We are a university rehabilitation group. We study how people who have lost the right arm above the elbow control several joints at once by muscle signals. We need a powered prosthetic arm with a hook that our volunteers can take home for weeks, not only use at the bench.

The wearer has a sound left hand and puts the arm on alone. We supply a scan of each residual limb: about 55 mm across near its end and 75 by 80 mm at the armpit. Signals come from four muscle sites. The arm is worn all day in dry weather, against sweating skin, and must go down an ordinary sleeve. If power fails, every joint keeps its position, and the left hand can still free the hook's grip. The wrist has to bend, and to turn without an end stop, so that no trial is interrupted to unwind it.

We build 20 a year, and students must be able to repair them.

| Need | Target or limit |
|---|---|
| Mass, all worn parts | 2.1 kg at most |
| Elbow axis to fingertip | 370 mm at most |
| Elbow and forearm section | 70 mm wide, 75 mm deep at most |
| Payload at the fingers, all joints working | 1 kg |
| Elbow hold without power | 24 N m |
| Straight pull at the wrist | 223 N |
| Elbow travel; time unloaded | 120° or more; 2 s at most |
| Forearm turn about the upper arm | 80° each way; stays put against 4 N m |
| Wrist bend | 70° in, 40° out |
| Wrist half turn | 0.5 s at most |
| Hook opening; pinch | 70 mm; 40 N |
| Freeing the grip by hand | 15 N at most |
| Wear on one battery | 16 h, changed without tools |
| Parts and outside work | 15,000 dollars an arm |

## Design

**What 1 kg and 24 N m mean at each joint**

I take the load 141 mm from the wrist's bending axis and 317 mm from the elbow. There 1 kg asks 3.1 N m of the elbow. The arm's own weight below it, about 1.2 kg, adds some 1.6, so the motor must lift 4.7 N m. At the wrist the load asks 1.38 N m and the hook's 0.3 kg another 0.17: 1.55 N m for bending, and as much for turning when the hook is bent sideways.

The 24 N m hold is the harder case. It is 76 N at the fingers, and every joint from the wrist to the socket sees it.

**Holding still without current**

A sprung electric brake draws current whenever a joint moves, and the battery has none to spare. A self-locking screw is under 50% efficient. I use a roller clutch that the motor can turn and the load cannot: six rollers wedge between a cam and a fixed ring, and three prongs push them free before they turn the cam. It costs little efficiency, and the same cam serves elbow, wrist turn, wrist bend and hook.

The three arm joints also share one outer-rotor motor, 22 by 6.5 mm, rated 0.034 N m, with a 4:1 planetary stage. The cost aim decides this: at 20 arms a year, one drive made 60 times is cheaper than three designs.

**An elbow that fits a sleeve**

A gear reducer on the hinge would be compact, but the wrist's output pins stand at 6.7 mm, where 24 N m is 3.6 kN. A screw along the forearm uses length that I have. An 8 by 1 mm roller screw drives a nut, and two links push on an 18 mm crank. The lever is 10 mm straight, 14 at a right angle and 12 fully bent, so 24 N m puts at most 24/0.0102 = 2.4 kN on a screw rated at 3 kN.

Rated thrust is 2π × 0.034 × 4 × 0.9 × 0.8 / 0.001 = 615 N. That gives 8.5 N m at a right angle and 6.3 straight. A self-locking screw at half the efficiency would give 4.3 and miss the 4.7.

The hinge lies 14 mm ahead of the forearm's axis so that the arm folds through 135°. Hinge and links run on bronze bushes, because ball bearings of that size would not bear 1.2 kN a side. Rollers on the nut's carriage run in slots of the side plates and take the links' side force. Rubber pads end the travel before the slots do.

Below the screw, the elbow's motor and the wrist's stand cup to cup inside one aluminium tube, 1.6 mm apart. The battery sits behind the screw and the controller in front.

**A wrist without an end stop**

After the planetary stage I need about 16:1 more. Two further planetary stages would do it, but add length. One cycloid disc, 3.5 mm thick with 16 lobes on 17 rollers, gives it at once. In the bending joint the ring is the output side, and the same disc gives 17:1. Rated torques are 1.55 and 1.65 N m.

A four-way slip ring between the turning joint's bearings carries battery and data, so nothing winds up. The bending joint's two bearings are 9.4 mm apart: 76 N × 0.14 m / 9.4 mm = 1.13 kN each, of 1.46 at rest.

Turning the forearm about the upper arm stays manual. A fourth drive would add mass and cost to a movement that the left hand sets. A steel flange is pressed between two phenolic washers with 400 N: 2 × 400 × 0.021 × 0.3 = 5 N m. Wires pass through the middle.

**The hook**

Only one finger moves. Two would need a second shaft and gear for the same opening. A bought gear motor, 0.95 N m at stall, drives a 12-tooth pinion and a 56-tooth sector: 0.95 × 4.67 × 0.9 = 4 N m. The clutch's outer ring is held by a pawl. A brass button lifts the pawl, and the grip opens without power.

**Socket and signals**

Suction would have to hold 223 N on a 75 by 80 mm limb, almost half an atmosphere all day. I use a silicone liner with a notched pin and a latch. The pin catches 15 mm before home, and each push then brings the limb further in. Nine electrodes, four pairs and a reference, pass through the liner and meet sprung contacts in the inner socket. A knitted sleeve in the silicone takes the pull.

Every limb differs, so both sockets are printed in PA12 from the scan. The inner one is 2 mm thick and grows to 4.5 mm at the brim, where two formed PETG wings are bonded and screwed. Webbing at the back, screwed to the outer socket, takes the harness's pull down.

**Making twenty a year**

Injection moulds would never pay back, so shells and covers are printed in PA12, mostly 1.2 to 1.5 mm thick, with screw bosses built in. Liner, cuff, elbow bellows and wings need simple moulds. Frames are milled or turned from 7075, which serves the mass limit. Cams, clutch rings and discs are O1 tool steel, hardened, with their races ground. The grooves for the cycloid's rollers are reamed in solid metal before the race is opened, so that the reamer does not wander.

**Wires, assembly and repair**

Each board has its own processor, so four wires are enough between them. Two clips lead them across the elbow.

I build the drives first, then the elbow's screw and frame, the wrist and the shells; hook and socket are separate groups. A threaded ring joins socket to elbow, and a keyed coupling joins hook and bending joint to the forearm. The battery snaps out at the back. A hatch in the outer socket reaches the electrodes' plug, and the hook's motor has a plug under its dome. The three brushless motors are soldered to their boards; students will need an iron for those.

**Check against the brief**

- Mass: I estimate 1.0 kg of arm, 0.3 of hook and 0.55 of socket, liner and harness: 1.85 of 2.1 kg. To be weighed, with the elbow's cover and strip still to come.
- Length: met, about 335 mm. Section: met, 63 by 66 mm.
- Payload: the elbow has at least 6.3 N m for 4.7, and wrist bending 1.65 for 1.55. Wrist turning needs all of its rated 1.55, with 2.2 for short peaks. To be tested until the motor's heat settles; if either falls short, the motor needs a longer stator.
- Hold of 24 N m: screw and bearings bear it, though the wrist's smaller bearing sees 0.96 of 1.04 kN. Fully bent, each guide roller presses its aluminium slot with about 580 N and will dent it: on 2.3 mm of contact that is some 1,000 MPa, at which bronze and 7075 yield. The slots need hardened steel strips, and the rollers steel rims. To be tested.
- Pull of 223 N: I estimate some 600 MPa in the latch, against a yield of about 1,000. To be tested.
- Elbow travel: 135° with the front open; 120° with the front covered is not yet shown. Time: met, the nut's 35 mm take 1.4 s at 24.6 mm/s.
- Turn about the upper arm: range met, 90° each way. The 5 N m rests on a friction of 0.3: to be tested.
- Wrist bend: met, 80° and 45°. Half turn: met unloaded, 0.33 s at 92 rpm.
- Hook opening: met, 79 mm between the tips. Pinch: 45 N at the far end of the bend and 52 at the tip with 14.8 V, but less as the battery empties. At 12 V the bend gets only 36 of the 40 N: missed, until the gear motor has a 12 V winding and a current limit. To be tested.
- Freeing the grip: I estimate 11 N. To be tested.
- Battery: the boards take 35 mA × 16 h = 560 of 850 mAh. Whether the rest moves the motors for a day is to be tested. Change without tools: met.
- Cost: not costed. The shared drive, the printed shells and the manual turntable serve it, but the arm must be priced before release.
- Sweat: silicone and 316 steel meet the skin, and a well under the pin shields the signal board. Whether sweat bridges the electrodes isn't shown: leakage must be measured on a wet liner.
- Putting on alone: latch and chest strap close with one hand. Volunteers must still try the whole sequence, liner included.

One need outside the table is missed: volunteers can't take the arm home yet. The bellows shuts the elbow's back and sides, but the front stays open so that the arm can fold. Dust can get in there. So can a fingertip, and the gap would crush it as it closes: the motor's peak of 12 N m is 600 N at 20 mm from the hinge. Before I release the arm to a volunteer, a soft cover must close the opening, and a pressure-sensing strip in the bend must stop and reverse the motor when it catches a finger. The model has neither, because I still have to work out how they fold: at 120° the front shell's rim comes to about 3 mm from the elbow cap's, and both must fit in there. The strip also needs a plug on the controller, and a force at which it trips. Cutting the current alone would not do, since the clutch would hold the finger fast. A test with a probe must show that the elbow lets go before it injures, and that it still bends 120° with both in place.

design.py (build123d, millimetres) builds the pieces and their assembly, and ends with product, the parts list, where each made piece names the folder of its shop programs. Its other words: bodies: what moves as one, the first standing still; joins: how the copies of a body hold; joints: a tree, each at 0 in the pose drawn; stops: copies that meet at the end of a range; loops: pins that close a linkage; couples: gears, screws, belts and cables; followers: pushed along until they touch; springs: their two ends; order: each copy with the way it comes from, and how far; show: about six seconds of the product at work; stands: false if it is held, hung or bolted down; mounted: what a wall, door or bench holds; slings: cloth or cord fast to two bodies; yearly: how many are made in a year; spec: the ratings, loads, sizes and flows of such a product; drives: what moves each axis; tools: tool points with their payload; harnesses: wires and cables with their ends, holds and runs, cut to length. Part 1 of 5:

FILE: design.py
"""Right above-elbow myoelectric prosthesis: harness, socket, turntable, elbow, wrist rotator, wrist flexor and split hook."""
import functools
import math

from build123d import *


# Arm. Forearm coordinates: z runs up the forearm from the hinge's level, x toward the body, y to the back.
ELBOW_HEIGHT, HANG, CARRYING_ANGLE = 320.7, 18, 12
HINGE_Y = -14                                       # the hinge lies forward, so that the arm folds
TURNTABLE_AT = (-3, 7, 26)
ELBOW_SEAT, ROTATOR_SEAT, FLEXOR_Z = -73, -113, -177
WRIST_TURN, HOOK_TURN = -15, -15
HUMERAL_RANGE, ELBOW_RANGE, FLEXION, EXTENSION, HOOK_RANGE = 90, 135, 80, 45, 62

# Fits, threads and bearings
LEAD_IN, PRESS, BUSH_PRESS, TIGHT, SLIP, RUN = 0.3, 0.02, 0.04, 0.01, 0.02, 0.04
PITCH = {2: 0.4, 2.5: 0.45, 3: 0.5, 4: 0.7, 5: 0.8, 6: 1}
CLEAR = {2: 2.2, 2.5: 2.7, 3: 3.2}
MR63, MR82, B684 = (3, 6, 2.5), (2.5, 8, 2.5), (4, 9, 2.5)
NEEDLE_BEARING_BORE = 4  # shaft diameter, inside the needles
NEEDLE_BEARING_OD = 8  # outside diameter, once pressed in
NEEDLE_BEARING_L = 8  # width
NEEDLE_BEARING_NEEDLE = 1.5  # needle diameter
NEEDLE_BEARING_N = 8  # needles
NEEDLE_BEARING_WALL = 0.5  # cup wall
HK0408 = NEEDLE_BEARING_BORE, NEEDLE_BEARING_OD, NEEDLE_BEARING_L
B6801, B6803, AX6_14 = (12, 21, 5), (17, 26, 5), (6, 14, 4.3)
CLUTCH_NEEDLES, DISC_NEEDLES = (4.8, 7.82, 4), (5.3, 8.32, 4)              # races and length of 13 and of 14 needles 1.5 across

# Common drive: z = 0 under the clutch ring's flange, the motor above
STACK_D, STACK_R, SPIGOT_D, SPIGOT_STEP, SPIGOT_END, FLANGE_T = 28, 12, 20, -3.4, -8.4, 1.5
CLUTCH_D, CLUTCH_FLOOR, CAM_Z, CAM_T, CAM_FLAT, SQUARE = 15, -2.7, -2.6, 4, 4.8, 3
ROLLER_D, ROLLER_ANGLE, WEDGE_ANGLE, PRONG_ANGLE, CAM_LUG_T, CAM_LUG_R = 2.5, 24, 8, 22, 1, 7.3
ROLLER_R = (CLUTCH_D - ROLLER_D) / 2
RAMP, RAMP_ANGLES = ROLLER_R * math.cos(math.radians(WEDGE_ANGLE)) - ROLLER_D / 2, (WEDGE_ANGLE - ROLLER_ANGLE, ROLLER_ANGLE - WEDGE_ANGLE)
CLUTCH_SPRING = (1.6, 0.2, round(2 * ROLLER_R * math.sin(math.radians(ROLLER_ANGLE)) - ROLLER_D, 2))   # outside, wire, fitted
MODULE, SUN_TEETH, RING_TEETH, BACKLASH = 0.4, 15, 45, 0.04
PLANET_R, PLANET_Z, PLANET_T, CARRIER_Z, CARRIER_D = MODULE * SUN_TEETH, 3.7, 3, 1.6, 16.4
PLATE_Z, RING_TOP, PLATE_TOP, LEAD_Z, STATOR_Z, STATOR_T, HUB_TOP, CUP_TOP = 6.9, 7.7, 8.9, 9.7, 10.9, 6.5, 17, 19.2
LEAD_R, STATOR_D, MAGNET_D, CUP_BORE, CUP_D, CUP_RIM, CUP_FLOOR, COIL_TOP = 12.5, 22, 22.4, 23.8, 26, 11.3, 17.5, 18
PINS, PIN_R, PIN_D, ECCENTRIC, DISC_Z, DISC_T, OUTPUT_R, RACE_D = 17, 11.5, 2, 0.5, -10.6, 3.5, 6.7, 23.2
ECCENTRIC_Z, TAIL_D, TAIL_END, TAIL_RELIEF, CUP_FLATS = (-12.75, -8.45), HK0408[0] - 0.004, -20.2, 6.4, 2.4
LEAD_TURNS = 90, 90, 60                             # each stator's leads leave to the side, between two screws

# Turntable: z = 0 under the gold ring
RING_D, RING_H, NECK_D, FLANGE_D, STOP_R, STOP_D, TABLE_T, COLLAR_D, COLLAR_TOP = 57, 8, 36, 45, 9.5, 4, 4, 50, 18
RING_THREAD, RING_THREAD_END, RIM_TOP, LIP_Z, CLAMP_Z, RIM_NOTCHES = (50, 0.75), 4.8, 4.5, 6, 3, 6
FRICTION_WASHER, FLANGE_Z, FLANGE_TOP, FLANGE_SCREW_R = (38.6, 44.8, 0.5), (0.5, 3), 4.2, 15.3
RING_LIFT, RIM_PILOT, SPANNER_HOLE, SPANNER_ANGLES = 1.2, (49, 5.7), (4, 1.5), (45, 135)
CABLE_BORE, CABLE_SLEEVE, STOP_Z = 8, (10, -1.5), (-3.2, 2.8)
SOCKET_END, COLLAR_SHOULDER, COLLAR_LEDGE = RING_H + RING_LIFT, (53, 10.2), 11
YOKE_SCREWS = [(x, y) for x in (-12.5, 16.5) for y in (-6.5, 7)]

# Elbow
CRANK, CRANK_ANGLE, LINK, LINK_X, LINK_T, PIVOT_D, BUSH_D = 18, 40, 24.3, 14, 2.5, 5, 6.5
CRANK_PIN = (HINGE_Y + CRANK * math.sin(math.radians(CRANK_ANGLE)), -CRANK * math.cos(math.radians(CRANK_ANGLE)))
NUT_Z, NUT_TOP = [round(-CRANK * math.cos(a) - math.sqrt(LINK ** 2 - (HINGE_Y + CRANK * math.sin(a)) ** 2), 3) for a in map(math.radians, (CRANK_ANGLE, CRANK_ANGLE + ELBOW_RANGE))]
ARM_X, LUG_X, YOKE_X, FRAME_X, SIDE_X = 9.5, 15.5, 19.5, 20, 22.5
HEAD_FRONT, HEAD_BACK, BOARD_SEAT, YOKE_BACK, BLOCK_TOP, THRUST_Z = -17.5, -10.5, -14.5, 19, -48, (-52.3, -56.7)
OVERTRAVEL, PAD_X = 0.2, 5.5                        # the nut's way past each end of the range, to the ends of its slots
HEAD_REBATE, HEAD_WEB, HEAD_FOOT, HEAD_LEG_X = -10.6, -26.5, -33.6, 15.5
HEAD_SCREWS, HEAD_DOWELS = [[(-13.6, z) for z in pair] for pair in ((-19.2, -25.2), (-14, -30.4))]       # the dowels take the links' thrust: 1.2 kN at most, folded, at 24 N m
BLOCK_SCREWS, BLOCK_DOWELS = [(-5.5, -60), (5.5, -60)], [(0, -51.5), (0, -68.5)]       # the dowels take the elbow's moment: 0.7 kN each at 24 N m
PYLON_SCREWS = [(x, y) for x in (-17.5, 17.5) for y in (-7.3, 7.3)]
FRONT_SCREWS, REAR_SCREWS, SHELL_SCREW_X = [(-7.2, -29), (-6.5, -69)], [(7.2, -17), (6.5, -69)], 28.4
CAP_SCREWS, CAP_SCREW_Y, SENSOR_SCREW = [(-5, 17.3), (5, 17.3)], 24, (HINGE_Y, -6.2)
BELLOWS_Z, BELLOWS_FRONT, BELLOWS_WALL, PLEATS = (-9.5, 13), -3.5, 0.8, 7                  # shuts the back of the elbow
PLEAT_CREST, PLEAT_ROOT, HOOD_X = (29.6, 36, 23), (22.7, 22, 7), 8.6                        # half width, back and corner radius
CLIP_GAP, CLIP_T, CLIP_ARM, CLIP_SCREWS = 1.7, 1.5, 4, [(-8, -17.7), (0.4, 8.8)]

# Boards: the controller and the drivers have their origin at the motor's leads, the signal board at its centre
CONTROLLER_Y, CONTROLLER_T, CONTROLLER_HOLES = -16.5, 1.2, [(-10, 60), (10, 60), (-4, 29.5), (4, 18.5)]
DRIVER_T, DRIVER_HOLES, DRIVER_LIFT = 1, [(-25.5, 0), (-8, 0)], 1
SIGNAL_D, SIGNAL_T, SIGNAL_R = 47, 1.2, 20
CONTROLLER_PLUGS = {"battery": (-1, 37.5), "socket": (-10.5, 44), "wrist": (-10.5, 21.5), "sensor": (10.5, 48)}
DRIVER_PLUGS, SIGNAL_PLUGS = {"in": (-31.2, 0), "out": (-16.7, 4.2)}, {"electrodes": (0, 14), "bus": (0, 0), "key": (13, -8)}

# Rotator and coupling
PYLON_D, PYLON_FLANGE, PYLON_END, HOUSING_D, HOUSING_END, RADIAL_ANGLES = 33, -75.6, -120, 31, -30.8, (60, 180, 300)
PYLON_SCREW_Z, END_SCREW_Z, CONE_SCREW_Z, CONE_SCREW_Y, SLIP_Z = -3.5, -27.8, -111, 22.4, (-25.6, -18.6)
COUPLING_D, COUPLING_Z, COUPLING_FLOOR, STEM_D, LOCK_Z, CONTACT_Z = 37, (19, 30), 27, 28, 23.3, 24
KEY_ANGLE, KEY_SPAN, KEY_R, KEY_SCREW_ANGLES, LOCK_ANGLE, GRUB_ANGLES = -22, 34, 20.5, (-23, 23), 200, (238, 258)

# Flexor: origin on the flexion axis, which is x
FLEXOR_SEAT, EYE_X, EYE_R, EYE_TOP, EYE_PAD, BASE_Z, BASE_T = 7, (-10.8, 3.6), 15.3, 17.5, 11, -22, 3.5
STEM_SCREWS, STEM_SCREW_Z, GRIP_Z = [(-3, -8.6), (-3, 8.6)], 20, 14
FOOT_Y, CHEEK_SCREW_X, COVER_SCREW_X, COVER_SCREW_Z, COVER_SCREW_Y, COVER_SEAM = (9.5, 14.5), (-10.5, 6.3), (-7.2, 10), -18, 16.3, -3
COVER_BEADS = [(16.6, -5.5), (16, -21.5)]           # y and z of the ridge under the stem's slot, and of the lip at the foot

# Hook: same origin, the fingers open along x
HOOK_TOP, HOOK_FRONT, HOOK_BACK, CASE_FLOOR, CASE_BACK, LID_BACK, HOOK_SIDE = BASE_Z - BASE_T, -9, 6, 13.8, 19.4, 23, 15.5
HOOK_MODULE, PINION_TEETH, SECTOR_TEETH, SHIFT = 0.6, 12, 56, 0.3
PIVOT, TENON, TENON_END, TENON_BORE, STUD_SCREW_Z, NECK_X = (-3, -70), (15, 8, 3.1), -32.1, 5.5, -29.2, 12
PINION = (0, PIVOT[1] + math.sqrt((HOOK_MODULE * (PINION_TEETH + SECTOR_TEETH) / 2) ** 2 - PIVOT[0] ** 2))
CASE_SCREWS, CASE_DOWELS, DOWEL_Y = [(-9, -34.6), (7.8, -73.7)], [(9, -35), (11.5, -71.8)], (3.4, 21.4)
DOME_SCREWS, DOME_SCREW_Y = [(-9, -31), (5, -68.5)], -13
MOUNT_D, MOUNT_TOP, MOUNT_R, MOUNT_ANGLE, MOTOR_SCREWS = 28.5, 6.6, 12.4, 40, [(0, -6), (0, 6)]
NOTCHES, NOTCH_W, NOTCH_R, NOTCHED_D, RING_NECK_D, RELEASE_END = 12, 3, 9.1, 21.4, 18, -7.8               # safety release
PAWL_ANGLE, PAWL_PIVOT, PAWL_Z, PAWL_BACK, PAWL_SPRING, PAWL_SPRING_Y = -60, (10.2, 8.5), (-2.6, -0.1), 14, (2.4, 0.3, 6), 0.9
FINGER_X, HOLDER_END, FINGER_TOP, SOCKET_PINS = 7.3, -85, -88, (-81.5, -90.5)
BUTTON, BUTTON_D, BUTTON_RIM, BRACKET_SCREWS, BRACKET_X = (6, -44), 12, (13.4, 0.7), [(-1, -58.5), (10.5, -58.5)], 17.5
GUARD_SCREWS, GUARD_SCREW_X = [(-6.5, -63), (0, -66)], 17
LINING_T, LINING_FACE = 1, [(6.5, -110), (6.5, -135, 20), (1, -145, 6), (1, -160)]

# Socket: the liner's coordinates have z up the limb from the latch
LIMB_AT, LIMB_TILT, SOCKET_WALL, INNER_WALL, LINER_WALL, CUFF_WALL = (6, 0, 44), 11, 3, 2, 3, 3.5
LOCK_FRONT, LOCK_LEFT, LOCK_BOTTOM, LOCK_TOP, LATCH_Z = -22, -26, -9, 5, 1.5
LATCH_PIVOT, LATCH_SWING, LATCH_BEND, LINER_KEY, KEY_PEG = (-9, 14), 6, 1.5, (9.5, 9), (4.6, 6)
LATCH_SPRING, SPRING_SEAT, SPRING_BORE, SPRING_PLUG, PLUG_INSERT_D, PLUG_BOSS = (4, 0.6, 14), (-7, -7), 4.4, (5, 5), 6, (10, 5.5)
PIN_NOTCHES, NOTCH_PITCH, MATRIX_T, TIE_T = 6, 3, 0.5, 1
LOCK_SCREWS, GUIDE_SCREWS = [(-22, 0.5), (15.5, 3)], [(-15, -5.5), (-8, -5.5), (-1, -5.5)]
CONE_R, CONE_ANGLE = 27, 8                                              # the inner socket's cone
ELECTRODES = [(a, z) for a in (235, 160, 305, 20) for z in (62, 40)] + [(90, 62)]   # four pairs and a reference
SOCKET_X, POST_SEAT, POST_SCREW_SEAT = 22, 0.75, 6.3                    # four binding posts join the sockets: angle, z, radius, tilt and turn
POSTS = [(50, 150, 41.8, 11, -1), (125, 156, 41.4, 5, 4), (235, 156, 41.4, 5, -4), (310, 150, 41.8, 11, 1)]
WING_POSTS = [(66, 186, 47.8, 3, -2), (66, 222, 49, 8, -7), (120, 191, 46.6, 5, 7), (120, 222, 49.1, 4, 9)]        # on the cup's outside, at the back
BRIM_WALL, BRIM_RAMP, BRIM_TOP = 4.5, (120, 180), 232                   # the cup's wall grows toward the wings
HATCH, HATCH_SCREWS, HATCH_SEAT = (-17.5, 17.5, 18.4, 45), [(-13.3, 32), (13.3, 32)], 24   # at the back, over the electrodes' plug

# Harness: the strap's coordinates have x along it and z across it
STRAP_AT, STRAP_SLOPE, STRAP_W, STRAP_T, CHEST, STRAP_RUN = (192, 0, 305), 34, 42, 2, 87.2, 138
FOLD_X, FOLD_R, FLAP_END, KEEPER_X, KEEPER_END, BACK_END, PAD_W, PAD_SPAN = 8, 2, 74, -2, -20, -22, 54, 48
WEBBING_T, BINDING_T, TAPE_T, ANCHOR_HOLE, ANCHORS = 1.2, 0.7, 1, 9.4, [(140, 51.8), (154, 53.3)]     # z and y of the two bosses to which the harness is screwed

# Skins. A row is a section: its left end (x, z), its right end (x, z), its front, widest line and back (y), and how full it is at the front and the back
SOCKET_ROWS = [(-28.5, SOCKET_END, 28.5, SOCKET_END, 28.5), (-29, 16, 29.5, 16, 29), (-30.5, 26, 31.5, 24, 30.5), (-32, 38, 34, 34, 32.5), (-32, 54, 39, 46, 35), (-31, 72, 45, 62, 38.5),
               (-29, 90, 52, 79, 42), (-26, 108, 60, 98, 45), (-24, 124, 65, 118, 47), (-24, 150, 68.5, 142, 49), (-24, 185, 69.5, 160, 50)]
CUFF_ROWS = [(-29, 110, 65, 103, 49), (-27.3, 124, 68.3, 118, 50.3), (-27.3, 150, 71.8, 142, 52.3), (-27.3, 185, 72.8, 160, 55.6, 2.15), (-28, 215, 70, 188, 58.2, 2.2), (-28, 245, 68, 208, 60.4, 2.25),
             (-24, 275, 74, 224, 62.6, 2.15), (-15, 313, 100, 236, 67), (9, 337, 154, 239, 75), (30, 358, 224, 227, 82), (52, 381, 298, 215, 86), (72, 398, 307, 239, 86), (91, 416, 316, 264, 85)]
CAP_ROWS = [(-30, -8, 31.5, -8, -22, 7, 36.5, 6, 3), (-31.5, 1, 31.3, 2, -21, 7, 36.5, 6, 3), (-29.8, 9.5, 31.5, 12, -16.2, 7, 36.5, 5, 2.8),
            (-30, 15, 30, 23, -19.5, 7, 36, 2.8, 2.3), (-30.8, 19.9, 24.9, 31.7, -21.5, 7, 35.5, 2, 2)]
FOREARM_ROWS = [(-w, z, w, z, front, 3, back, n, m) for z, w, front, back, n, m in (
    (-95, 22, -22, 25, 2.1, 2), (-86, 26, -25.5, 31, 2.3, 2.3), (-76, 29.5, -27, 36, 2.4, 2.9), (-64, 29.7, -27.5, 38, 2.5, 3.3),
    (-42, 29.3, -27, 38, 2.7, 3.3), (-24, 28.7, -23.8, 38, 4, 3.3), (-9.5, 28.5, -20, 37.5, 7, 3.6))]
CONE_ROWS = [(-w, z, w, z, -w, 0, back, 2, 2) for z, w, back in ((-143, 17.5, 17.5), (-120, 19.7, 21.4), (-95.6, 21.7, 24.8))]
FLEXOR_ROWS = [(-w, x, w, x, -low, 0, top, n, 2) for x, w, low, top, n in (
    (-19.3, 12, 25, 11, 5), (-17, 15, 28, 15, 6), (-13, 17, 30, 17.2, 6), (-3, 17.2, 30, 17.3, 6), (12, 17.2, 30, 17.3, 6),
    (18, 16.2, 24.5, 16.5, 4), (23, 14.8, 19, 14.9, 2.6), (26.3, 14, 15.5, 14, 2.1), (27.8, 12.8, 13.5, 12.8, 2))]
DOME_ROWS = [(-w, y, w, y, low, -46, top, n, m) for y, w, low, top, n, m in (
    (9, 15.5, -76.5, -26, 3.2, 3.4), (16, 15.4, -74, -26.5, 2.7, 3), (23, 14.4, -69, -28.5, 2.3, 2.5), (28.5, 12.4, -63, -32, 2.2, 2.2), (31.5, 8.4, -57, -36.5, 2, 2), (33, 2.5, -49.5, -43, 2, 2))]
# Finger: the middle of each section (x, y, z), its thickness and its width
FINGER_ROWS = [(7.3, 0, -88, 8.4, 8.4), (7.3, 0, -94.5, 8.4, 8.4), (7.5, -0.8, -101, 7.4, 7.8), (8.2, -5.7, -108, 6.4, 7.6), (8.5, -12, -114.5, 6, 7.8), (8.5, -16.5, -123, 6, 7.8),
               (8.2, -17.5, -133, 5.8, 7.6), (4.2, -16, -143, 5.2, 7), (2.6, -11, -151.5, 4.6, 6), (2.4, 0, -156, 4.2, 5.2), (2.3, 10.5, -155, 3.8, 4.6), (2.1, 17.5, -151, 3.4, 4), (2, 21, -147, 3, 3.4)]


# ---------------------------------------------------------------- features
CUT, KEEP = Mode.SUBTRACT, Mode.INTERSECT
PLANES = {"X": (Plane.YZ, 1), "Y": (Plane.XZ, -1), "Z": (Plane.XY, 1)}
SIDES = (-1, 1)


def journal(size):
    return size[0] + (TIGHT if size[0] > 6 else 0.006)                     # k5


def housing(size):
    return size[1] - TIGHT


def polar(r, angle):
    return r * math.cos(math.radians(angle)), r * math.sin(math.radians(angle))


def around(r, count, start=0):
    return [polar(r, start + 360 * k / count) for k in range(count)]


def on(axis, spot, level, way=1):
    """A place at that level of an axis, with its z along the axis (way = 1) or against it. Spots are (y, z), (x, z) or (x, y)."""
    plane, sign = PLANES[axis]
    return plane.location * Pos(*spot, sign * level) * Rot(0 if sign * way > 0 else 180, 0, 0)


def radial(angle, z, r=0):
    """A place on a radius, with its z pointing outward and its y up."""
    return Rot(0, 0, angle) * on("X", (0, z), r)


def outline(*corners):
    """A polygon; a corner's third number rounds it."""
    with BuildSketch(mode=Mode.PRIVATE) as sketch:
        points = [c[:2] for c in corners]
        turn = sum(a[0] * b[1] - a[1] * b[0] for a, b in zip(points, points[1:] + points[:1]))
        Polygon(*(points if turn > 0 else points[::-1]), align=None)
        for corner in corners:
            if len(corner) > 2:
                fillet(sketch.vertices().sort_by_distance((*corner[:2], 0))[0], corner[2])
    return sketch.sketch


def rect(u0, u1, v0, v1, r=0):
    return outline(*[(u, v, r) if r else (u, v) for u, v in ((u0, v0), (u1, v0), (u1, v1), (u0, v1))])


def square(across):
    return rect(-across / 2, across / 2, -across / 2, across / 2)


def wrap(*circles):
    """Tangents round circles (u, v, r), counter-clockwise; a negative radius is a hollow, 0 a corner."""
    tangents = []
    for (u, v, r), (p, q, s) in zip(circles, circles[1:] + circles[:1]):
        angle = math.atan2(q - v, p - u) - math.acos((r - s) / math.hypot(p - u, q - v))
        tangents.append((angle, (u + r * math.cos(angle), v + r * math.sin(angle)), (p + s * math.cos(angle), q + s * math.sin(angle))))
    with BuildSketch(mode=Mode.PRIVATE) as sketch:
        with BuildLine():
            for k, (angle, start, end) in enumerate(tangents):
                Line(start, end)
                if circles[k][2]:
                    before = tangents[k - 1]
                    TangentArc(before[2], start, tangent=(-math.sin(before[0]), math.cos(before[0])))
        make_face()
    return sketch.sketch


def arc_band(r0, r1, a0, a1, centre=(0, 0)):
    with BuildSketch(mode=Mode.PRIVATE) as sketch:
        with BuildLine():
            inner, outer = CenterArc(centre, r0, a0, a1 - a0), CenterArc(centre, r1, a0, a1 - a0)
            Line(inner @ 0, outer @ 0)
            Line(inner @ 1, outer @ 1)
        make_face()
    return sketch.sketch


def prism(sketch, a, b, axis="Z", mode=Mode.ADD, at=Location()):
    plane, sign = PLANES[axis]
    base = Plane(at * plane.offset(sign * a).location)
    extrude(base * sketch, amount=abs(b - a), dir=base.z_dir * math.copysign(1, sign * (b - a)), mode=mode)


def broken(profile):
    """A turned profile (diameter, z, chamfer) as points (radius, z)."""
    points, corners = [], [Vector(p[0] / 2, p[1]) for p in profile]
    for k, (p, corner) in enumerate(zip(profile, corners)):
        near = (corners[k - 1], corners[(k + 1) % len(corners)])
        points += [corner + (other - corner).normalized() * p[2] for other in near] if len(p) > 2 else [corner]
    return [(p.X, p.Y) for p in points]


def turned(profile, places=(Location(),), mode=Mode.ADD):
    half = Plane.XZ * outline(*broken(profile))
    for place in places:
        revolve(place * half, Axis.Z.located(place), mode=mode)


def rod(d, a, b, spots=((0, 0),), axis="Z", mode=Mode.ADD, at=Location()):
    with Locations(*[at * on(axis, spot, (a + b) / 2) for spot in spots]):
        Cylinder(d / 2, abs(b - a), mode=mode)


def hole(d, a, b, spots=((0, 0),), axis="Z", at=Location()):
    rod(d, a, b, spots, axis, CUT, at)


def seat(d, mouth, end, spots=((0, 0),), axis="Z", at=Location(), lead=LEAD_IN):
    """A bore with a lead-in at its mouth."""
    deep = -abs(end - mouth)
    turned([(0, 0), (d + 2 * lead, 0), (d, -lead), (d, deep), (0, deep)], [at * on(axis, s, mouth, 1 if mouth > end else -1) for s in spots], CUT)


def sunk(size, mouth, end, spots=((0, 0),), axis="Z", at=Location(), above=0):
    """A clearance hole with the countersink of ISO 10642, cleared for so far above the head."""
    head = round(2.24 * size + 0.04, 1)
    seat(CLEAR[size], mouth, end, spots, axis, at, (head - CLEAR[size]) / 2)
    if above:
        hole(head, mouth, mouth + math.copysign(above, mouth - end), spots, axis, at)


def tapped(size, mouth, end, spots=((0, 0),), axis="Z", at=Location()):
    """A blind thread, drilled two pitches deeper."""
    hole(size, mouth, end, spots, axis, at)
    hole(size - PITCH[size], end, end + math.copysign(2 * PITCH[size], end - mouth), spots, axis, at)


def teeth(module, count, shift=0, backlash=BACKLASH, tip=1, root=1.25):
    """An involute gear of 20 degrees, with a tooth on +x."""
    pitch, pressure = module * count / 2, math.radians(20)
    base, low, high = pitch * math.cos(pressure), pitch + module * (shift - root), pitch + module * (shift + tip)
    involute = lambda a: math.tan(a) - a
    thick = (math.pi / 2 + 2 * shift * math.tan(pressure)) * module - backlash
    half = lambda r: math.degrees(thick / (2 * pitch) + involute(pressure) - involute(math.acos(min(base / r, 1))))
    radii = [max(base, low) + (high - max(base, low)) * f for f in (0, 0.45, 1)]
    with BuildSketch(mode=Mode.PRIVATE) as sketch:
        with BuildLine():
            for k in range(count):
                middle = 360 * k / count
                for side in SIDES:
                    ThreePointArc(*[polar(r, middle + side * half(r)) for r in radii])
                    if low < base:
                        Line(polar(low, middle + side * half(low)), polar(base, middle + side * half(base)))
                ThreePointArc(*[polar(high, middle + f * half(high)) for f in (-1, 0, 1)])
                ThreePointArc(polar(low, middle + half(low)), polar(low, middle + 180 / count), polar(low, middle + 360 / count - half(low)))
        make_face()
    return sketch.sketch


def even(rows, count):
    """Rows at even steps, on curves that pass through the given ones and never overshoot them."""
    steps = [max(math.dist(a[:2], b[:2]), math.dist(a[2:4], b[2:4]) / 2, abs(a[4] - b[4]), abs(a[6] - b[6])) for a, b in zip(rows, rows[1:])]
    rates = [[(v - u) / h for u, v in zip(a, b)] for a, b, h in zip(rows, rows[1:], steps)]
    slopes = [rates[0], *([2 * p * q / (p + q) if p * q > 0 else 0 for p, q in zip(a, b)] for a, b in zip(rates, rates[1:])), rates[-1]]
    out = []
    for i in range(count):
        s, k = i * sum(steps) / (count - 1), 0
        while k < len(steps) - 1 and s > steps[k]:
            s, k = s - steps[k], k + 1
        t, h = s / steps[k], steps[k]
        out.append([(1 + 2 * t) * (1 - t) ** 2 * a + t * (1 - t) ** 2 * h * p + t * t * (3 - 2 * t) * b + t * t * (t - 1) * h * q
                    for a, b, p, q in zip(rows[k], rows[k + 1], slopes[k], slopes[k + 1])])
    return out


def skin(rows, inset=0.0, side=0, count=20, spokes=40, at=Location(), growth=lambda z: 0):
    """A smooth solid through rows. inset: the room inside a wall, open at both ends. side: only the front (-1) or the back (1). growth: what the wall gains at each height."""
    rows = even([r if len(r) > 6 else (*r[:4], -r[4], 0, r[4], *(r[5:] or (2,)) * 2) for r in rows], count)
    grid = []
    for x0, z0, x1, z1, front, mid, back, n_front, n_back in rows:
        grid.append([])
        for c, s in around(1, spokes):
            n, deep = (n_back, back - mid) if s > 0 else (n_front, mid - front)
            r = (abs(c) ** n + abs(s) ** n) ** (-1 / n)
            grid[-1].append(Vector((x0 + x1 + (x1 - x0) * r * c) / 2, mid + deep * r * s, (z0 + z1 + (z1 - z0) * r * c) / 2))
    wires = []
    for i, ring in enumerate(grid):
        points, level = [], Vector(rows[i][1] - rows[i][3], 0, rows[i][2] - rows[i][0]).normalized()
        for k, point in enumerate(ring):
            up = grid[min(i + 1, count - 1)][k] - grid[max(i - 1, 0)][k]
            step = (ring[(k + 1) % spokes] - ring[k - 1]).cross(up).normalized() * -(inset + growth(point.Z))
            if inset and i in (0, count - 1):
                step += up * (((0.2 if i else -0.2) * inset - step.dot(level)) / up.dot(level))
            points.append(point + step)
        if side:
            half = points[:spokes // 2 + 1] if side > 0 else points[spokes // 2:] + points[:1]
            wires.append(Wire([Edge.make_spline(half, parameters=list(range(len(half)))), Edge.make_line(half[-1], half[0])]))
        else:
            wires.append(Wire([Edge.make_spline(points[spokes // 8:] + points[:spokes // 8], periodic=True, parameters=list(range(spokes + 1)))]))
    return Solid.make_loft([at * wire for wire in wires])


# ---------------------------------------------------------------- common drive: motor, planetary stage, roller clutch, cycloid stage
STACK_SCREWS, OUTPUT_PINS, RING_PINS, PLANET_PINS = around(STACK_R, 3), around(OUTPUT_R, 6, 30), around(PIN_R, PINS), around(PLANET_R, 3)
SUN_D, OUTPUT_HOLE = MODULE * (SUN_TEETH + 2), PIN_D + 2 * ECCENTRIC + 0.03
CLUTCH_RING = [(CLUTCH_NEEDLES[1], SPIGOT_END, LEAD_IN), (journal(B6803), SPIGOT_END, LEAD_IN), (journal(B6803), SPIGOT_STEP), (SPIGOT_D, SPIGOT_STEP, LEAD_IN), (SPIGOT_D, 0),
               (STACK_D, 0, 0.2), (STACK_D, FLANGE_T), (SPIGOT_D - RUN, FLANGE_T), (SPIGOT_D - RUN, 2.3, LEAD_IN), (17, 2.3), (17, FLANGE_T),
               (CLUTCH_D, FLANGE_T, LEAD_IN), (CLUTCH_D, CLUTCH_FLOOR), (5.2, CLUTCH_FLOOR), (5.2, -3.2), (CLUTCH_NEEDLES[1], -3.2)]
CLUTCH_NEEDLE_Z, SPRING_R, SPRING_HOLE = -7.3, polar(ROLLER_R, ROLLER_ANGLE)[0], 1.7
CARRIER = [(2.5, -2.4), (14.6, -2.4, LEAD_IN), (14.6, CARRIER_Z), (CARRIER_D, CARRIER_Z), (CARRIER_D, 3.6, 0.2), (2.5, 3.6)]
PLANET = [(2.03, 0), (SUN_D, 0), (SUN_D, PLANET_T), (2.03, PLANET_T)]
RING_GEAR = [(SPIGOT_D, FLANGE_T, 0.2), (STACK_D, FLANGE_T, 0.2), (STACK_D, RING_TOP, 0.2), (SPIGOT_D, RING_TOP, 0.2), (SPIGOT_D, 6.8), (17.3, 6.8), (17.3, 2.4), (SPIGOT_D, 2.4)]
MOTOR_PLATE = [(housing(MR63), PLATE_Z, 0.2), (SPIGOT_D - RUN, PLATE_Z, LEAD_IN), (SPIGOT_D - RUN, RING_TOP), (STACK_D, RING_TOP), (STACK_D, PLATE_TOP), (10, PLATE_TOP), (10, STATOR_Z),
               (8 - RUN, STATOR_Z), (8 - RUN, HUB_TOP, LEAD_IN), (housing(MR63), HUB_TOP, 0.2), (housing(MR63), HUB_TOP - MR63[2]), (5, HUB_TOP - MR63[2]), (5, PLATE_Z + MR63[2]), (housing(MR63), PLATE_Z + MR63[2])]
MOTOR_SHAFT = [(0, PLANET_Z), (SUN_D, PLANET_Z), (SUN_D, 6.6), (3.8, 6.6), (3.8, PLATE_Z), (MR63[0] - SLIP, PLATE_Z), (MR63[0] - SLIP, CUP_TOP, 0.2), (0, CUP_TOP)]
ROTOR_CUP = [(CUP_BORE, CUP_RIM, 0.2), (CUP_D, CUP_RIM), (CUP_D, CUP_TOP, 1.3), (CUP_FLATS, CUP_TOP), (CUP_FLATS, CUP_FLOOR), (CUP_BORE, CUP_FLOOR)]
# The disc loads the eccentric with 0.3 kN at rated torque and 2 kN when the elbow holds 24 N m. At rest its needles bear 2.3 kN, the clutch's 2.3 and the tail's 1.37.
ECCENTRIC_SHAFT = [(0, TAIL_END), (TAIL_D, TAIL_END, LEAD_IN), (TAIL_D, ECCENTRIC_Z[0]), (7.4, ECCENTRIC_Z[0]), (7.4, CLUTCH_NEEDLE_Z - 0.05), (CLUTCH_NEEDLES[0], CLUTCH_NEEDLE_Z - 0.05),
                   (CLUTCH_NEEDLES[0], FLANGE_T, LEAD_IN), (2.5 - RUN, FLANGE_T), (2.5 - RUN, 3.4, LEAD_IN), (0, 3.4)]


def two_flats(d, across):
    with BuildSketch(mode=Mode.PRIVATE) as sketch:
        Circle(d / 2)
        Rectangle(across, 2 * d, mode=KEEP)
    return sketch.sketch


def square_end(start=CAM_Z, end=FLANGE_T, across=SQUARE - SLIP):
    """Four flats on a shaft."""
    with BuildSketch(mode=Mode.PRIVATE) as waste:
        Circle(across * 1.5)
        Rectangle(across, across, mode=CUT)
    prism(waste.sketch, start, end, mode=CUT)


def prongs():
    """Leaves three prongs under a disc: they push the rollers free, then turn the cam by its flats."""
    with BuildSketch(mode=Mode.PRIVATE) as waste:
        Circle(CARRIER_D)
        inner, slope = CAM_FLAT + 0.2, math.tan(math.radians(PRONG_ANGLE))
        with PolarLocations(0, 3, 60):
            Polygon((inner, -inner * slope), (9, -9 * slope), (9, 9 * slope), (inner, inner * slope), align=None, mode=CUT)
    prism(waste.sketch, CAM_Z, CARRIER_Z, mode=CUT)


def roller_race(a, b, at=Location()):
    """The cycloid stage's ring: a bore with a groove for each roller."""
    hole(RACE_D, a, b, at=at)
    hole(PIN_D + 0.03, a, b, RING_PINS, at=at)


def make_clutch_ring():
    with BuildPart() as part:
        turned(CLUTCH_RING)
        hole(CLEAR[2], 0, FLANGE_T, STACK_SCREWS)
        seat(PIN_D + 0.03, SPIGOT_END, SPIGOT_END + 3.4, OUTPUT_PINS)
    return part.part


def make_clutch_cam(stock=0):
    half = [(CAM_FLAT - 1, 1.4), (CAM_FLAT, 1.4), (CAM_FLAT, CAM_LUG_T / 2, 0.8), (CAM_LUG_R, CAM_LUG_T / 2)]
    lug = outline(*half, *[(x, -y, *r) for x, y, *r in half[::-1]])
    with BuildPart() as part:
        with BuildSketch():
            RegularPolygon(CAM_FLAT, 6, major_radius=False, rotation=30)
            with PolarLocations(0, 3):
                add(lug)
            for angle in RAMP_ANGLES:
                with PolarLocations(RAMP + stock + 0.25, 3, angle), Locations((0, math.copysign(1.8, angle))):
                    Rectangle(0.5, 4, mode=CUT)
            Rectangle(SQUARE + 0.1, SQUARE + 0.1, mode=CUT)
        extrude(amount=CAM_T)
        for k in range(3):                                                # each spring lies in a lug's hole
            hole(SPRING_HOLE, -1.5, 1.5, [(SPRING_R, CAM_T / 2)], "Y", Rot(0, 0, 120 * k))
    return part.part


def make_clutch_spring():
    return make_tube(CLUTCH_SPRING[0] - 2 * CLUTCH_SPRING[1], CLUTCH_SPRING[0], CLUTCH_SPRING[2])


def make_planet_carrier():
    with BuildPart() as part:
        turned(CARRIER)
        prongs()
        hole(PIN_D, CARRIER_Z, PLANET_Z, PLANET_PINS)
    return part.part


def make_planet():
    with BuildPart() as part:
        prism(teeth(MODULE, SUN_TEETH), 0, PLANET_T)
        hole(PLANET[0][0], 0, PLANET_T)
    return part.part


def ring_gaps():
    return teeth(MODULE, RING_TEETH, backlash=-BACKLASH, tip=1.2, root=0.7)


def make_ring_gear():
    with BuildPart() as part:
        turned(RING_GEAR)
        prism(ring_gaps(), FLANGE_T, RING_TOP, mode=CUT)
        hole(CLEAR[2], FLANGE_T, RING_TOP, STACK_SCREWS)
    return part.part


def make_motor_plate():
    with BuildPart() as part:
        turned(MOTOR_PLATE)
        hole(CLEAR[2], RING_TOP, PLATE_TOP, STACK_SCREWS)
    return part.part


def make_motor_shaft():
    with BuildPart() as part:
        turned(MOTOR_SHAFT)
        hole(SUN_D + 1, PLANET_Z, MOTOR_SHAFT[2][1])
        prism(teeth(MODULE, SUN_TEETH), PLANET_Z, MOTOR_SHAFT[2][1])      # the sun is cut on the shaft
        for side in SIDES:
            prism(rect(side * (CUP_FLATS - SLIP) / 2, side * 3, -3, 3), CUP_FLOOR - 0.1, CUP_TOP, mode=CUT)
    return part.part


def make_rotor_cup():
    with BuildPart() as part:
        turned(ROTOR_CUP)
        turned([(7.4, CUP_FLOOR), (MAGNET_D, CUP_FLOOR), (MAGNET_D, COIL_TOP + 0.3), (7.4, COIL_TOP + 0.3)], mode=CUT)      # room for the coils
        hole(4.5, HUB_TOP, CUP_TOP, around(7, 6))                         # vents, which also take a puller
        prism(two_flats(MR63[0], CUP_FLATS), HUB_TOP, CUP_TOP, mode=CUT)         # slides on by hand, so no press loads the bearings
    return part.part


def make_eccentric_shaft(stock=0):
    with BuildPart() as part:
        turned([(d + 2 * stock * (d in (TAIL_D, CLUTCH_NEEDLES[0])), *rest) for d, *rest in ECCENTRIC_SHAFT])
        with BuildSketch(Plane.XY.offset(ECCENTRIC_Z[0])):
            Circle(5)
            with Locations((ECCENTRIC, 0)):
                Circle(DISC_NEEDLES[0] / 2 + stock, mode=CUT)
        extrude(amount=ECCENTRIC_Z[1] - ECCENTRIC_Z[0], mode=CUT)
        square_end()
    return part.part


def make_cycloid_disc(stock=0):
    points, count = [], (PINS - 1) * 24
    for k in range(count):
        t = 2 * math.pi * k / count
        t -= 0.6 * math.sin((PINS - 1) * t) / (PINS - 1)
        normal = Vector(PIN_R * math.cos(t) - ECCENTRIC * PINS * math.cos(PINS * t), PIN_R * math.sin(t) - ECCENTRIC * PINS * math.sin(PINS * t)).normalized()
        points.append(Vector(PIN_R * math.cos(t) - ECCENTRIC * math.cos(PINS * t), PIN_R * math.sin(t) - ECCENTRIC * math.sin(PINS * t)) - normal * (PIN_D / 2 + SLIP))
    with BuildPart() as part:
        with BuildSketch():
            with BuildLine():
                Spline(*points, periodic=True)
            make_face()
        extrude(amount=DISC_T / 2, both=True)
        seat(DISC_NEEDLES[1] - 2 * stock, DISC_T / 2, -DISC_T / 2, lead=0.2 + stock)
        seat(OUTPUT_HOLE - 2 * stock, -DISC_T / 2, DISC_T / 2, OUTPUT_PINS, lead=LEAD_IN + stock)
    return part.part


def make_stator():
    with BuildPart() as part:
        with BuildSketch(Plane.XY.offset(STATOR_Z)):
            Circle(STATOR_D / 2)
            with PolarLocations(9.5, 12, 15):
                Rectangle(5, 0.8, mode=CUT)
        extrude(amount=STATOR_T)
        with Locations((0, 0, (LEAD_Z + COIL_TOP) / 2)), PolarLocations(8, 12):
            Box(4, 2.6, COIL_TOP - LEAD_Z)                                # coils
        rod(19, LEAD_Z - 0.4, LEAD_Z + 0.4)                               # Hall board, with the tab for the leads
        prism(rect(-3.6, 3.6, 8, LEAD_R), LEAD_Z - 0.4, LEAD_Z + 0.4)
        hole(10.6, PLATE_TOP, STATOR_Z)
        hole(8, STATOR_Z, CUP_TOP)
    return part.part


# ---------------------------------------------------------------- standard parts
def make_tube(bore, d, length):
    with BuildPart() as part:
        rod(d, 0, length)
        hole(bore, 0, length)
    return part.part


def make_pin(d, length, edge=0.2):
    with BuildPart() as part:
        turned([(0, 0), (d, 0, edge), (d, length, edge), (0, length)])
    return part.part


def make_bearing(size):
    """Inner and outer ring, standing on z = 0."""
    bore, d, width = size
    split = bore + 0.32 * (d - bore)
    with BuildPart() as inner:
        turned([(bore, 0), (split, 0), (split, width), (bore, width)])
    with BuildPart() as outer:
        shield = d - 0.36 * (d - bore)
        turned([(split + 0.06, 0.2), (shield, 0.2), (shield, 0), (d, 0, 0.1), (d, width, 0.1), (shield, width), (shield, width - 0.2), (split + 0.06, width - 0.2)])
    return inner.part, outer.part


def make_needles(size):
    return make_tube(size[0] + TIGHT, size[1] - TIGHT, size[2])


def make_needle_bearing_cup():
    with BuildPart() as cup:
        Cylinder(NEEDLE_BEARING_OD / 2, NEEDLE_BEARING_L)
        fillet(cup.edges().filter_by(GeomType.CIRCLE), 0.8 * NEEDLE_BEARING_WALL)  # drawn and rolled over
        Cylinder(NEEDLE_BEARING_OD / 2 - NEEDLE_BEARING_WALL, NEEDLE_BEARING_L - 2 * NEEDLE_BEARING_WALL, mode=Mode.SUBTRACT)
        Cylinder(NEEDLE_BEARING_BORE / 2 + 0.2 * NEEDLE_BEARING_NEEDLE, NEEDLE_BEARING_L, mode=Mode.SUBTRACT)  # the lips keep the cage in
    return Pos(0, 0, NEEDLE_BEARING_L / 2) * cup.part


def make_needle_bearing_needles():
    middle, room = (NEEDLE_BEARING_BORE + NEEDLE_BEARING_NEEDLE) / 2, NEEDLE_BEARING_L - 2 * NEEDLE_BEARING_WALL
    with BuildPart() as needles:
        Cylinder(middle + 0.25 * NEEDLE_BEARING_NEEDLE, room - 0.2)  # the cage
        Cylinder(middle - 0.2 * NEEDLE_BEARING_NEEDLE, room, mode=Mode.SUBTRACT)
        with PolarLocations(middle, NEEDLE_BEARING_N):
            Cylinder(NEEDLE_BEARING_NEEDLE / 2 - 0.01, room - 0.4 * NEEDLE_BEARING_NEEDLE - 0.6)
    return Pos(0, 0, NEEDLE_BEARING_L / 2) * needles.part


def make_screw(kind, d, length):
    head, high, key = {"cap": ({2: 3.8, 2.5: 4.5, 3: 5.5}.get(d), d, d - 0.5), "sunk": (round(2.24 * d, 2), 0, 0.65 * d), "pan": (4, 1.6, 0), "button": (5.7, 1.65, 2), "set": (d, 0, d / 2)}[kind]
    top = {"cap": [(d, 0), (head, 0), (head, high, d / 10)], "sunk": [(d, (d - head) / 2), (head, 0)], "pan": [(d, 0), (head, 0), (head, 0.7), (3.4, 1.3), (2.4, high)],
           "button": [(d, 0), (head, 0), (head, 0.4), (4.4, 1.2), (2.8, high)], "set": [(d, 0)]}[kind]
    with BuildPart() as part:
        turned([(0, -length), (d, -length, 0.12 * d), *top, (0, high)])
        with BuildSketch(Plane.XY.offset(high)):
            if key:
                RegularPolygon(key / 2, 6, major_radius=False)
            else:
                Rectangle(2, 0.5)
                Rectangle(0.5, 2)
        extrude(amount=-0.5 * d, mode=CUT)
    return part.part


def make_nut(d, across, high):
    with BuildPart() as part:
        with BuildSketch():
            RegularPolygon(across / 2, 6, major_radius=False)
            Circle(d / 2, mode=CUT)
        extrude(amount=high)
    return part.part


def make_slab(x, y, z, r=1):
    with BuildPart() as part:
        prism(rect(-x / 2, x / 2, -y / 2, y / 2, r), 0, z)
    return part.part


# ---------------------------------------------------------------- turntable
TURNTABLE = Pos(TURNTABLE_AT) * Rot(0, -CARRYING_ANGLE, 0)
FLANGE_SCREWS, SIGNAL_HOLES = around(FLANGE_SCREW_R, 6), around(SIGNAL_R, 3, 30)
# The gold ring is a nut. Its lip keeps the socket's flange on the plate, and presses it between two washers with a 400 N wave spring: 5 N m of friction.
# The ring lifts 0.4 further than the spring is squeezed, so it spins on by hand over the rim's plain pilot; a pin spanner gives the last turn, which loads the spring.
# The flange's hub meets the lip after 0.2 mm. The clamp screw locks the ring in a notch of the plate's rim
CLAMP_RING = [(49.2, 0, 0.5), (RING_D, 0, LEAD_IN), (RING_D, RING_H, LEAD_IN), (NECK_D + 0.2, RING_H, LEAD_IN), (NECK_D + 0.2, LIP_Z), (49.2, LIP_Z)]
SLEEVE_ROOM = (CABLE_SLEEVE[0] + 0.4, CABLE_SLEEVE[1] - 0.3)
TABLE_PLATE = [(CABLE_BORE, -TABLE_T, 1), (RING_THREAD[0], -TABLE_T, 0.5), (RING_THREAD[0], RIM_TOP - 0.5), (RIM_PILOT[0], RIM_TOP), (*RIM_PILOT, LEAD_IN), (FLANGE_D, RIM_PILOT[1], 0.5),
               (FLANGE_D, 0), (SLEEVE_ROOM[0], 0, LEAD_IN), SLEEVE_ROOM, (CABLE_BORE, SLEEVE_ROOM[1], 0.2)]

# The wires run through the flange's sleeve, and coil on its closed top: the stop pin's way is walled off from them
TABLE_FLANGE = [(CABLE_BORE, CABLE_SLEEVE[1], 0.2), (*CABLE_SLEEVE, LEAD_IN), (CABLE_SLEEVE[0], FLANGE_Z[0]), (FLANGE_D - 0.06, FLANGE_Z[0], LEAD_IN), (FLANGE_D - 0.06, FLANGE_Z[1]),
                (38.4, FLANGE_Z[1]), (38.4, LIP_Z - 0.2), (NECK_D, LIP_Z - 0.2, LEAD_IN), (NECK_D, FLANGE_TOP), (CABLE_BORE, FLANGE_TOP, 1)]
COLLAR = [(25, FLANGE_TOP), (NECK_D - RUN, FLANGE_TOP, LEAD_IN), (NECK_D - RUN, SOCKET_END), (COLLAR_SHOULDER[0], SOCKET_END), COLLAR_SHOULDER, (COLLAR_D, COLLAR_SHOULDER[1]),
          (COLLAR_D, 13), (48, 13), (48, 15.5), (COLLAR_D, 15.5), (COLLAR_D, COLLAR_TOP, 0.5), (35, COLLAR_TOP, 0.5), (35, COLLAR_LEDGE), (25, COLLAR_LEDGE, 0.5)]
WAVE_Z = FLANGE_Z[1] + FRICTION_WASHER[2]


def make_clamp_ring():
    with BuildPart() as part:
        turned(CLAMP_RING)
        hole(RING_THREAD[0], 0, RING_THREAD_END)
        hole(3, 20, RING_D, at=radial(90, CLAMP_Z))
        for angle in SPANNER_ANGLES:
            hole(SPANNER_HOLE[0], -SPANNER_HOLE[1], 1, at=radial(angle, RING_H / 2, RING_D / 2))
    return part.part


def make_turntable_plate():
    with BuildPart() as part:
        turned(TABLE_PLATE)
        for k in range(RIM_NOTCHES):
            prism(rect(-1.55, 1.55, 20, 30), CLAMP_Z - 1.8, RING_H, mode=CUT, at=Rot(0, 0, 360 * k / RIM_NOTCHES))
        seat(CLEAR[3], 0, -TABLE_T, YOKE_SCREWS, lead=1.9)                # countersunk below the washer's face
        hole(STOP_D - PRESS, STOP_Z[0], 1, [(0, STOP_R)])
    return part.part


def make_turntable_flange():
    with BuildPart() as part:
        turned(TABLE_FLANGE)
        with BuildSketch():                                               # the stop pin's way
            with BuildLine(mode=Mode.PRIVATE):
                path = CenterArc((0, 0), STOP_R, 90 - HUMERAL_RANGE + 1.2, 2 * HUMERAL_RANGE - 2.4)
            SlotArc(path, STOP_D + 0.4)
        extrude(amount=STOP_Z[1] + 0.4, mode=CUT)
        sunk(2.5, FLANGE_Z[0], FLANGE_TOP, FLANGE_SCREWS)
    return part.part


def make_friction_washer():
    return make_tube(*FRICTION_WASHER)


def make_socket_collar():
    with BuildPart() as part:
        turned(COLLAR)
        hole(2.5, 0, COLLAR_TOP, FLANGE_SCREWS)
        tapped(2, COLLAR_TOP, COLLAR_TOP - 4, SIGNAL_HOLES)
    return part.part


# ---------------------------------------------------------------- elbow
HINGE = (HINGE_Y, 0)
CONTROLLER = on("Y", (0, ELBOW_SEAT - LEAD_Z), CONTROLLER_Y, -1)
BOARD_SCREWS = [(x, ELBOW_SEAT - LEAD_Z + y) for x, y in CONTROLLER_HOLES]
CARRIAGE = [(0, -22.3), (PIVOT_D - 0.03, -22.3, LEAD_IN), (PIVOT_D - 0.03, -12.6), (8, -12.6), (8, -9.3), (21.6, -9.3), (21.6, 9.3), (8, 9.3), (8, 12.6),
            (PIVOT_D - 0.03, 12.6), (PIVOT_D - 0.03, 22.3, LEAD_IN), (0, 22.3)]
# Holding 24 N m puts 1.2 kN on each hinge lug, four times what a ball bearing of that size bears: the hinge runs on bushes
LINK_BUSH, HINGE_BUSH = [[(PIVOT_D + 0.03, a), (BUSH_D + BUSH_PRESS, a, 0.2), (BUSH_D + BUSH_PRESS, b, 0.2), (PIVOT_D + 0.03, b)] for a, b in ((0, LINK_T), (LUG_X - 0.15, YOKE_X + 0.15))]
GUIDE_ROLLER = [(PIVOT_D + SLIP, 15.4, LEAD_IN), (10, 15.4, LEAD_IN), (10, FRAME_X - 0.1), (7.9, FRAME_X - 0.1), (7.9, 22.3, LEAD_IN), (PIVOT_D + SLIP, 22.3)]
SCREW_TOP, SCREW_SHOULDER = 4.8, ELBOW_SEAT - CLUTCH_NEEDLE_Z + 0.1
SCREW_COLLAR = [(5, SCREW_TOP), (10, SCREW_TOP, LEAD_IN), (10, 10, 0.5), (5, 10)]
NOSE = [(-13.4, 7), (-6, 7), (-6, 14), (0, 14), (0, 18.5), (-6.3, 18.5), (-15.6, 9.2)]      # its last face meets the flexion pad


def make_elbow_yoke():
    with BuildPart() as part:
        prism(wrap((*HINGE, 7.3), (-11.4, -9, -2), (*CRANK_PIN, 5), (YOKE_BACK - 4, 12, 4), (YOKE_BACK, 30, 0), (-4, 30, 0), (-10, 14.5, -6)), -YOKE_X, YOKE_X, "X")
        prism(rect(-40, 40, -40, 40), -TABLE_T, 20, mode=CUT, at=TURNTABLE)             # the carrying angle
        prism(rect(-ARM_X, ARM_X, -30, 14, 3.2), -30, 30, "Y", CUT)                     # room for the screw and its nut
        prism(rect(-LUG_X, LUG_X, -9, 40), -30, -8, "Y", CUT)                           # room for the hinge head
        prism(outline(*NOSE), -PAD_X, PAD_X, "X")
        for side in SIDES:
            prism(rect(side * 12.5, side * LUG_X, -30, 30), -30, -6.5, mode=CUT)        # forks for the links
            seat(BUSH_D, side * YOKE_X, side * ARM_X, [HINGE], "X")
            seat(PIVOT_D - PRESS, side * YOKE_X, 0, [CRANK_PIN], "X")
        prism(rect(-30, 2.5, -2, 2.4, 2.1), -TABLE_T - 5, 0, mode=CUT, at=TURNTABLE)    # cable way
        tapped(3, -TABLE_T, -TABLE_T - 5.2, YOKE_SCREWS, at=TURNTABLE)
        tapped(2, YOKE_BACK, YOKE_BACK - 4, CAP_SCREWS, "Y")
        tapped(2, -YOKE_X, 4 - YOKE_X, CLIP_SCREWS[1:], "X")
    return part.part


def make_hinge_head():
    with BuildPart() as part:
        prism(rect(HEAD_FRONT, HEAD_BACK, HEAD_FOOT, 0), -SIDE_X, SIDE_X, "X")
        prism(rect(-HEAD_LEG_X, HEAD_LEG_X, -40, HEAD_WEB, 2.2), -30, 0, "Y", CUT)      # leaves a leg on each side of the controller
        rod(11, -SIDE_X, SIDE_X, [HINGE], "X")
        prism(outline((-12.7, 9), (-12.7, -2, 1.6), (-8, -2, 1.6), (-8, 0.5), (8, 0.5), (8, -2, 1.6), (12.7, -2, 1.6), (12.7, 9)), -30, 0, "Y", CUT)
        prism(rect(-12.7, 12.7, -9, 9), -30, HEAD_FRONT, "Y", CUT)
        prism(rect(-12.7, 12.7, -9, 9), HEAD_BACK, 0, "Y", CUT)
        prism(rect(-PAD_X - 0.1, PAD_X + 0.1, -8, 9, 1.6), -30, HEAD_FRONT + 1, "Y", CUT)      # bed of the stop pad
        prism(rect(-14, 14, -40, -18.5, 2), -30, BOARD_SEAT, "Y", CUT)
        for side in SIDES:
            prism(rect(side * (LUG_X - 0.2), side * (YOKE_X + 0.2), -8.6, 9, 1.6), -30, 0, "Y", CUT)
            prism(rect(-30, 0, -40, HEAD_REBATE), side * FRAME_X, side * 30, "X", CUT)
            seat(PIVOT_D - PRESS, side * SIDE_X, side * 11.6, [HINGE], "X")
            tapped(2.5, side * FRAME_X, side * 15.7, HEAD_SCREWS, "X")
            hole(3 - PRESS, side * FRAME_X, side * 14.2, HEAD_DOWELS, "X")
        hole(2.2, -30, 0, [(-12, -7.2), (12, -7.2)], "Y")                               # fixture holes
        hole(2, -30, 0, BOARD_SCREWS[:2], "Y")
        hole(2, YOKE_X, SIDE_X, [SENSOR_SCREW], "X")
    return part.part


def side_plate(side):
    """Frame plate with the guide roller's slot, whose ends are the elbow's hard stops behind the pads"""
    a, b = side * SIDE_X, side * FRAME_X
    with BuildPart() as part:
        prism(outline((-17.2, HEAD_REBATE, 0.5), (-17.2, -33, 3), (-10, -38, 4), (-10, -72.5, 2), (10, -72.5, 2), (10, 4.5, 7), (-7.6, 4.5, 6), (-7.6, -3.5, 3), (-10, HEAD_REBATE, 1.6)), a, b, "X")
        prism(wrap((0, NUT_Z - OVERTRAVEL, 4), (0, NUT_TOP + OVERTRAVEL, 4)), a, b, "X", CUT)
        sunk(2.5, a, b, HEAD_SCREWS + BLOCK_SCREWS, "X")
        hole(3 + TIGHT, a, b, HEAD_DOWELS + BLOCK_DOWELS, "X")
        hole(2, a, b, FRONT_SCREWS + REAR_SCREWS + (CLIP_SCREWS[:1] if side < 0 else []), "X")
        hole(4, a, b, [(y, z) for y in (-6, 6) for z in (-46.5, -53)], "X")
    return part.part


def make_outer_side_plate():
    return side_plate(-1)


def make_inner_side_plate():
    return side_plate(1)


def make_bearing_block():
    with BuildPart() as part:
        half = [(8.5, BOARD_SEAT, 2), (13, -10, 4), (FRAME_X, -10, 0.5), (FRAME_X, 10, 0.5), (12, 10, 4), (9, 12.5, 2)]
        prism(outline(*half, *[(-x, y, r) for x, y, r in half[::-1]]), ELBOW_SEAT, BLOCK_TOP)
        seat(AX6_14[1] + SLIP, BLOCK_TOP, THRUST_Z[0])
        seat(SPIGOT_D + SLIP, ELBOW_SEAT, -58.5)
        seat(AX6_14[1] + SLIP, -58.5, THRUST_Z[1])
        hole(7, *THRUST_Z)
        tapped(2, ELBOW_SEAT, ELBOW_SEAT + 4, STACK_SCREWS)
        tapped(2.5, ELBOW_SEAT, ELBOW_SEAT + 6.4, PYLON_SCREWS)
        tapped(2, BOARD_SEAT, BOARD_SEAT + 3.5, BOARD_SCREWS[2:], "Y")
        for side in SIDES:
            tapped(2.5, side * FRAME_X, side * 15.5, BLOCK_SCREWS, "X")
            hole(3 - PRESS, side * FRAME_X, side * 14.2, BLOCK_DOWELS, "X")
    return part.part


def make_nut_carriage():
    with BuildPart() as part:
        turned(CARRIAGE, [on("X", (0, 0), 0)])
        prism(rect(-9.5, 9.5, -5, 5), -30, 30, "X", KEEP)
        hole(16, -5, 5)                                                   # M16 x 1 for the roller nut
    return part.part


def make_elbow_link():
    eyes = [(0, 0), (LINK, 0)]
    with BuildPart() as part:
        prism(wrap((0, 0, 4.6), (LINK / 2, -33, -30), (LINK, 0, 4.6), (LINK / 2, 33, -30)), 0, LINK_T)
        seat(BUSH_D, LINK_T, 0, eyes)
    return part.part


def make_round(profile):
    with BuildPart() as part:
        turned(profile)
    return part.part


def make_link_bush():
    return make_round(LINK_BUSH)


def make_hinge_bush():
    return make_round(HINGE_BUSH)


def make_guide_roller():
    return make_round(GUIDE_ROLLER)
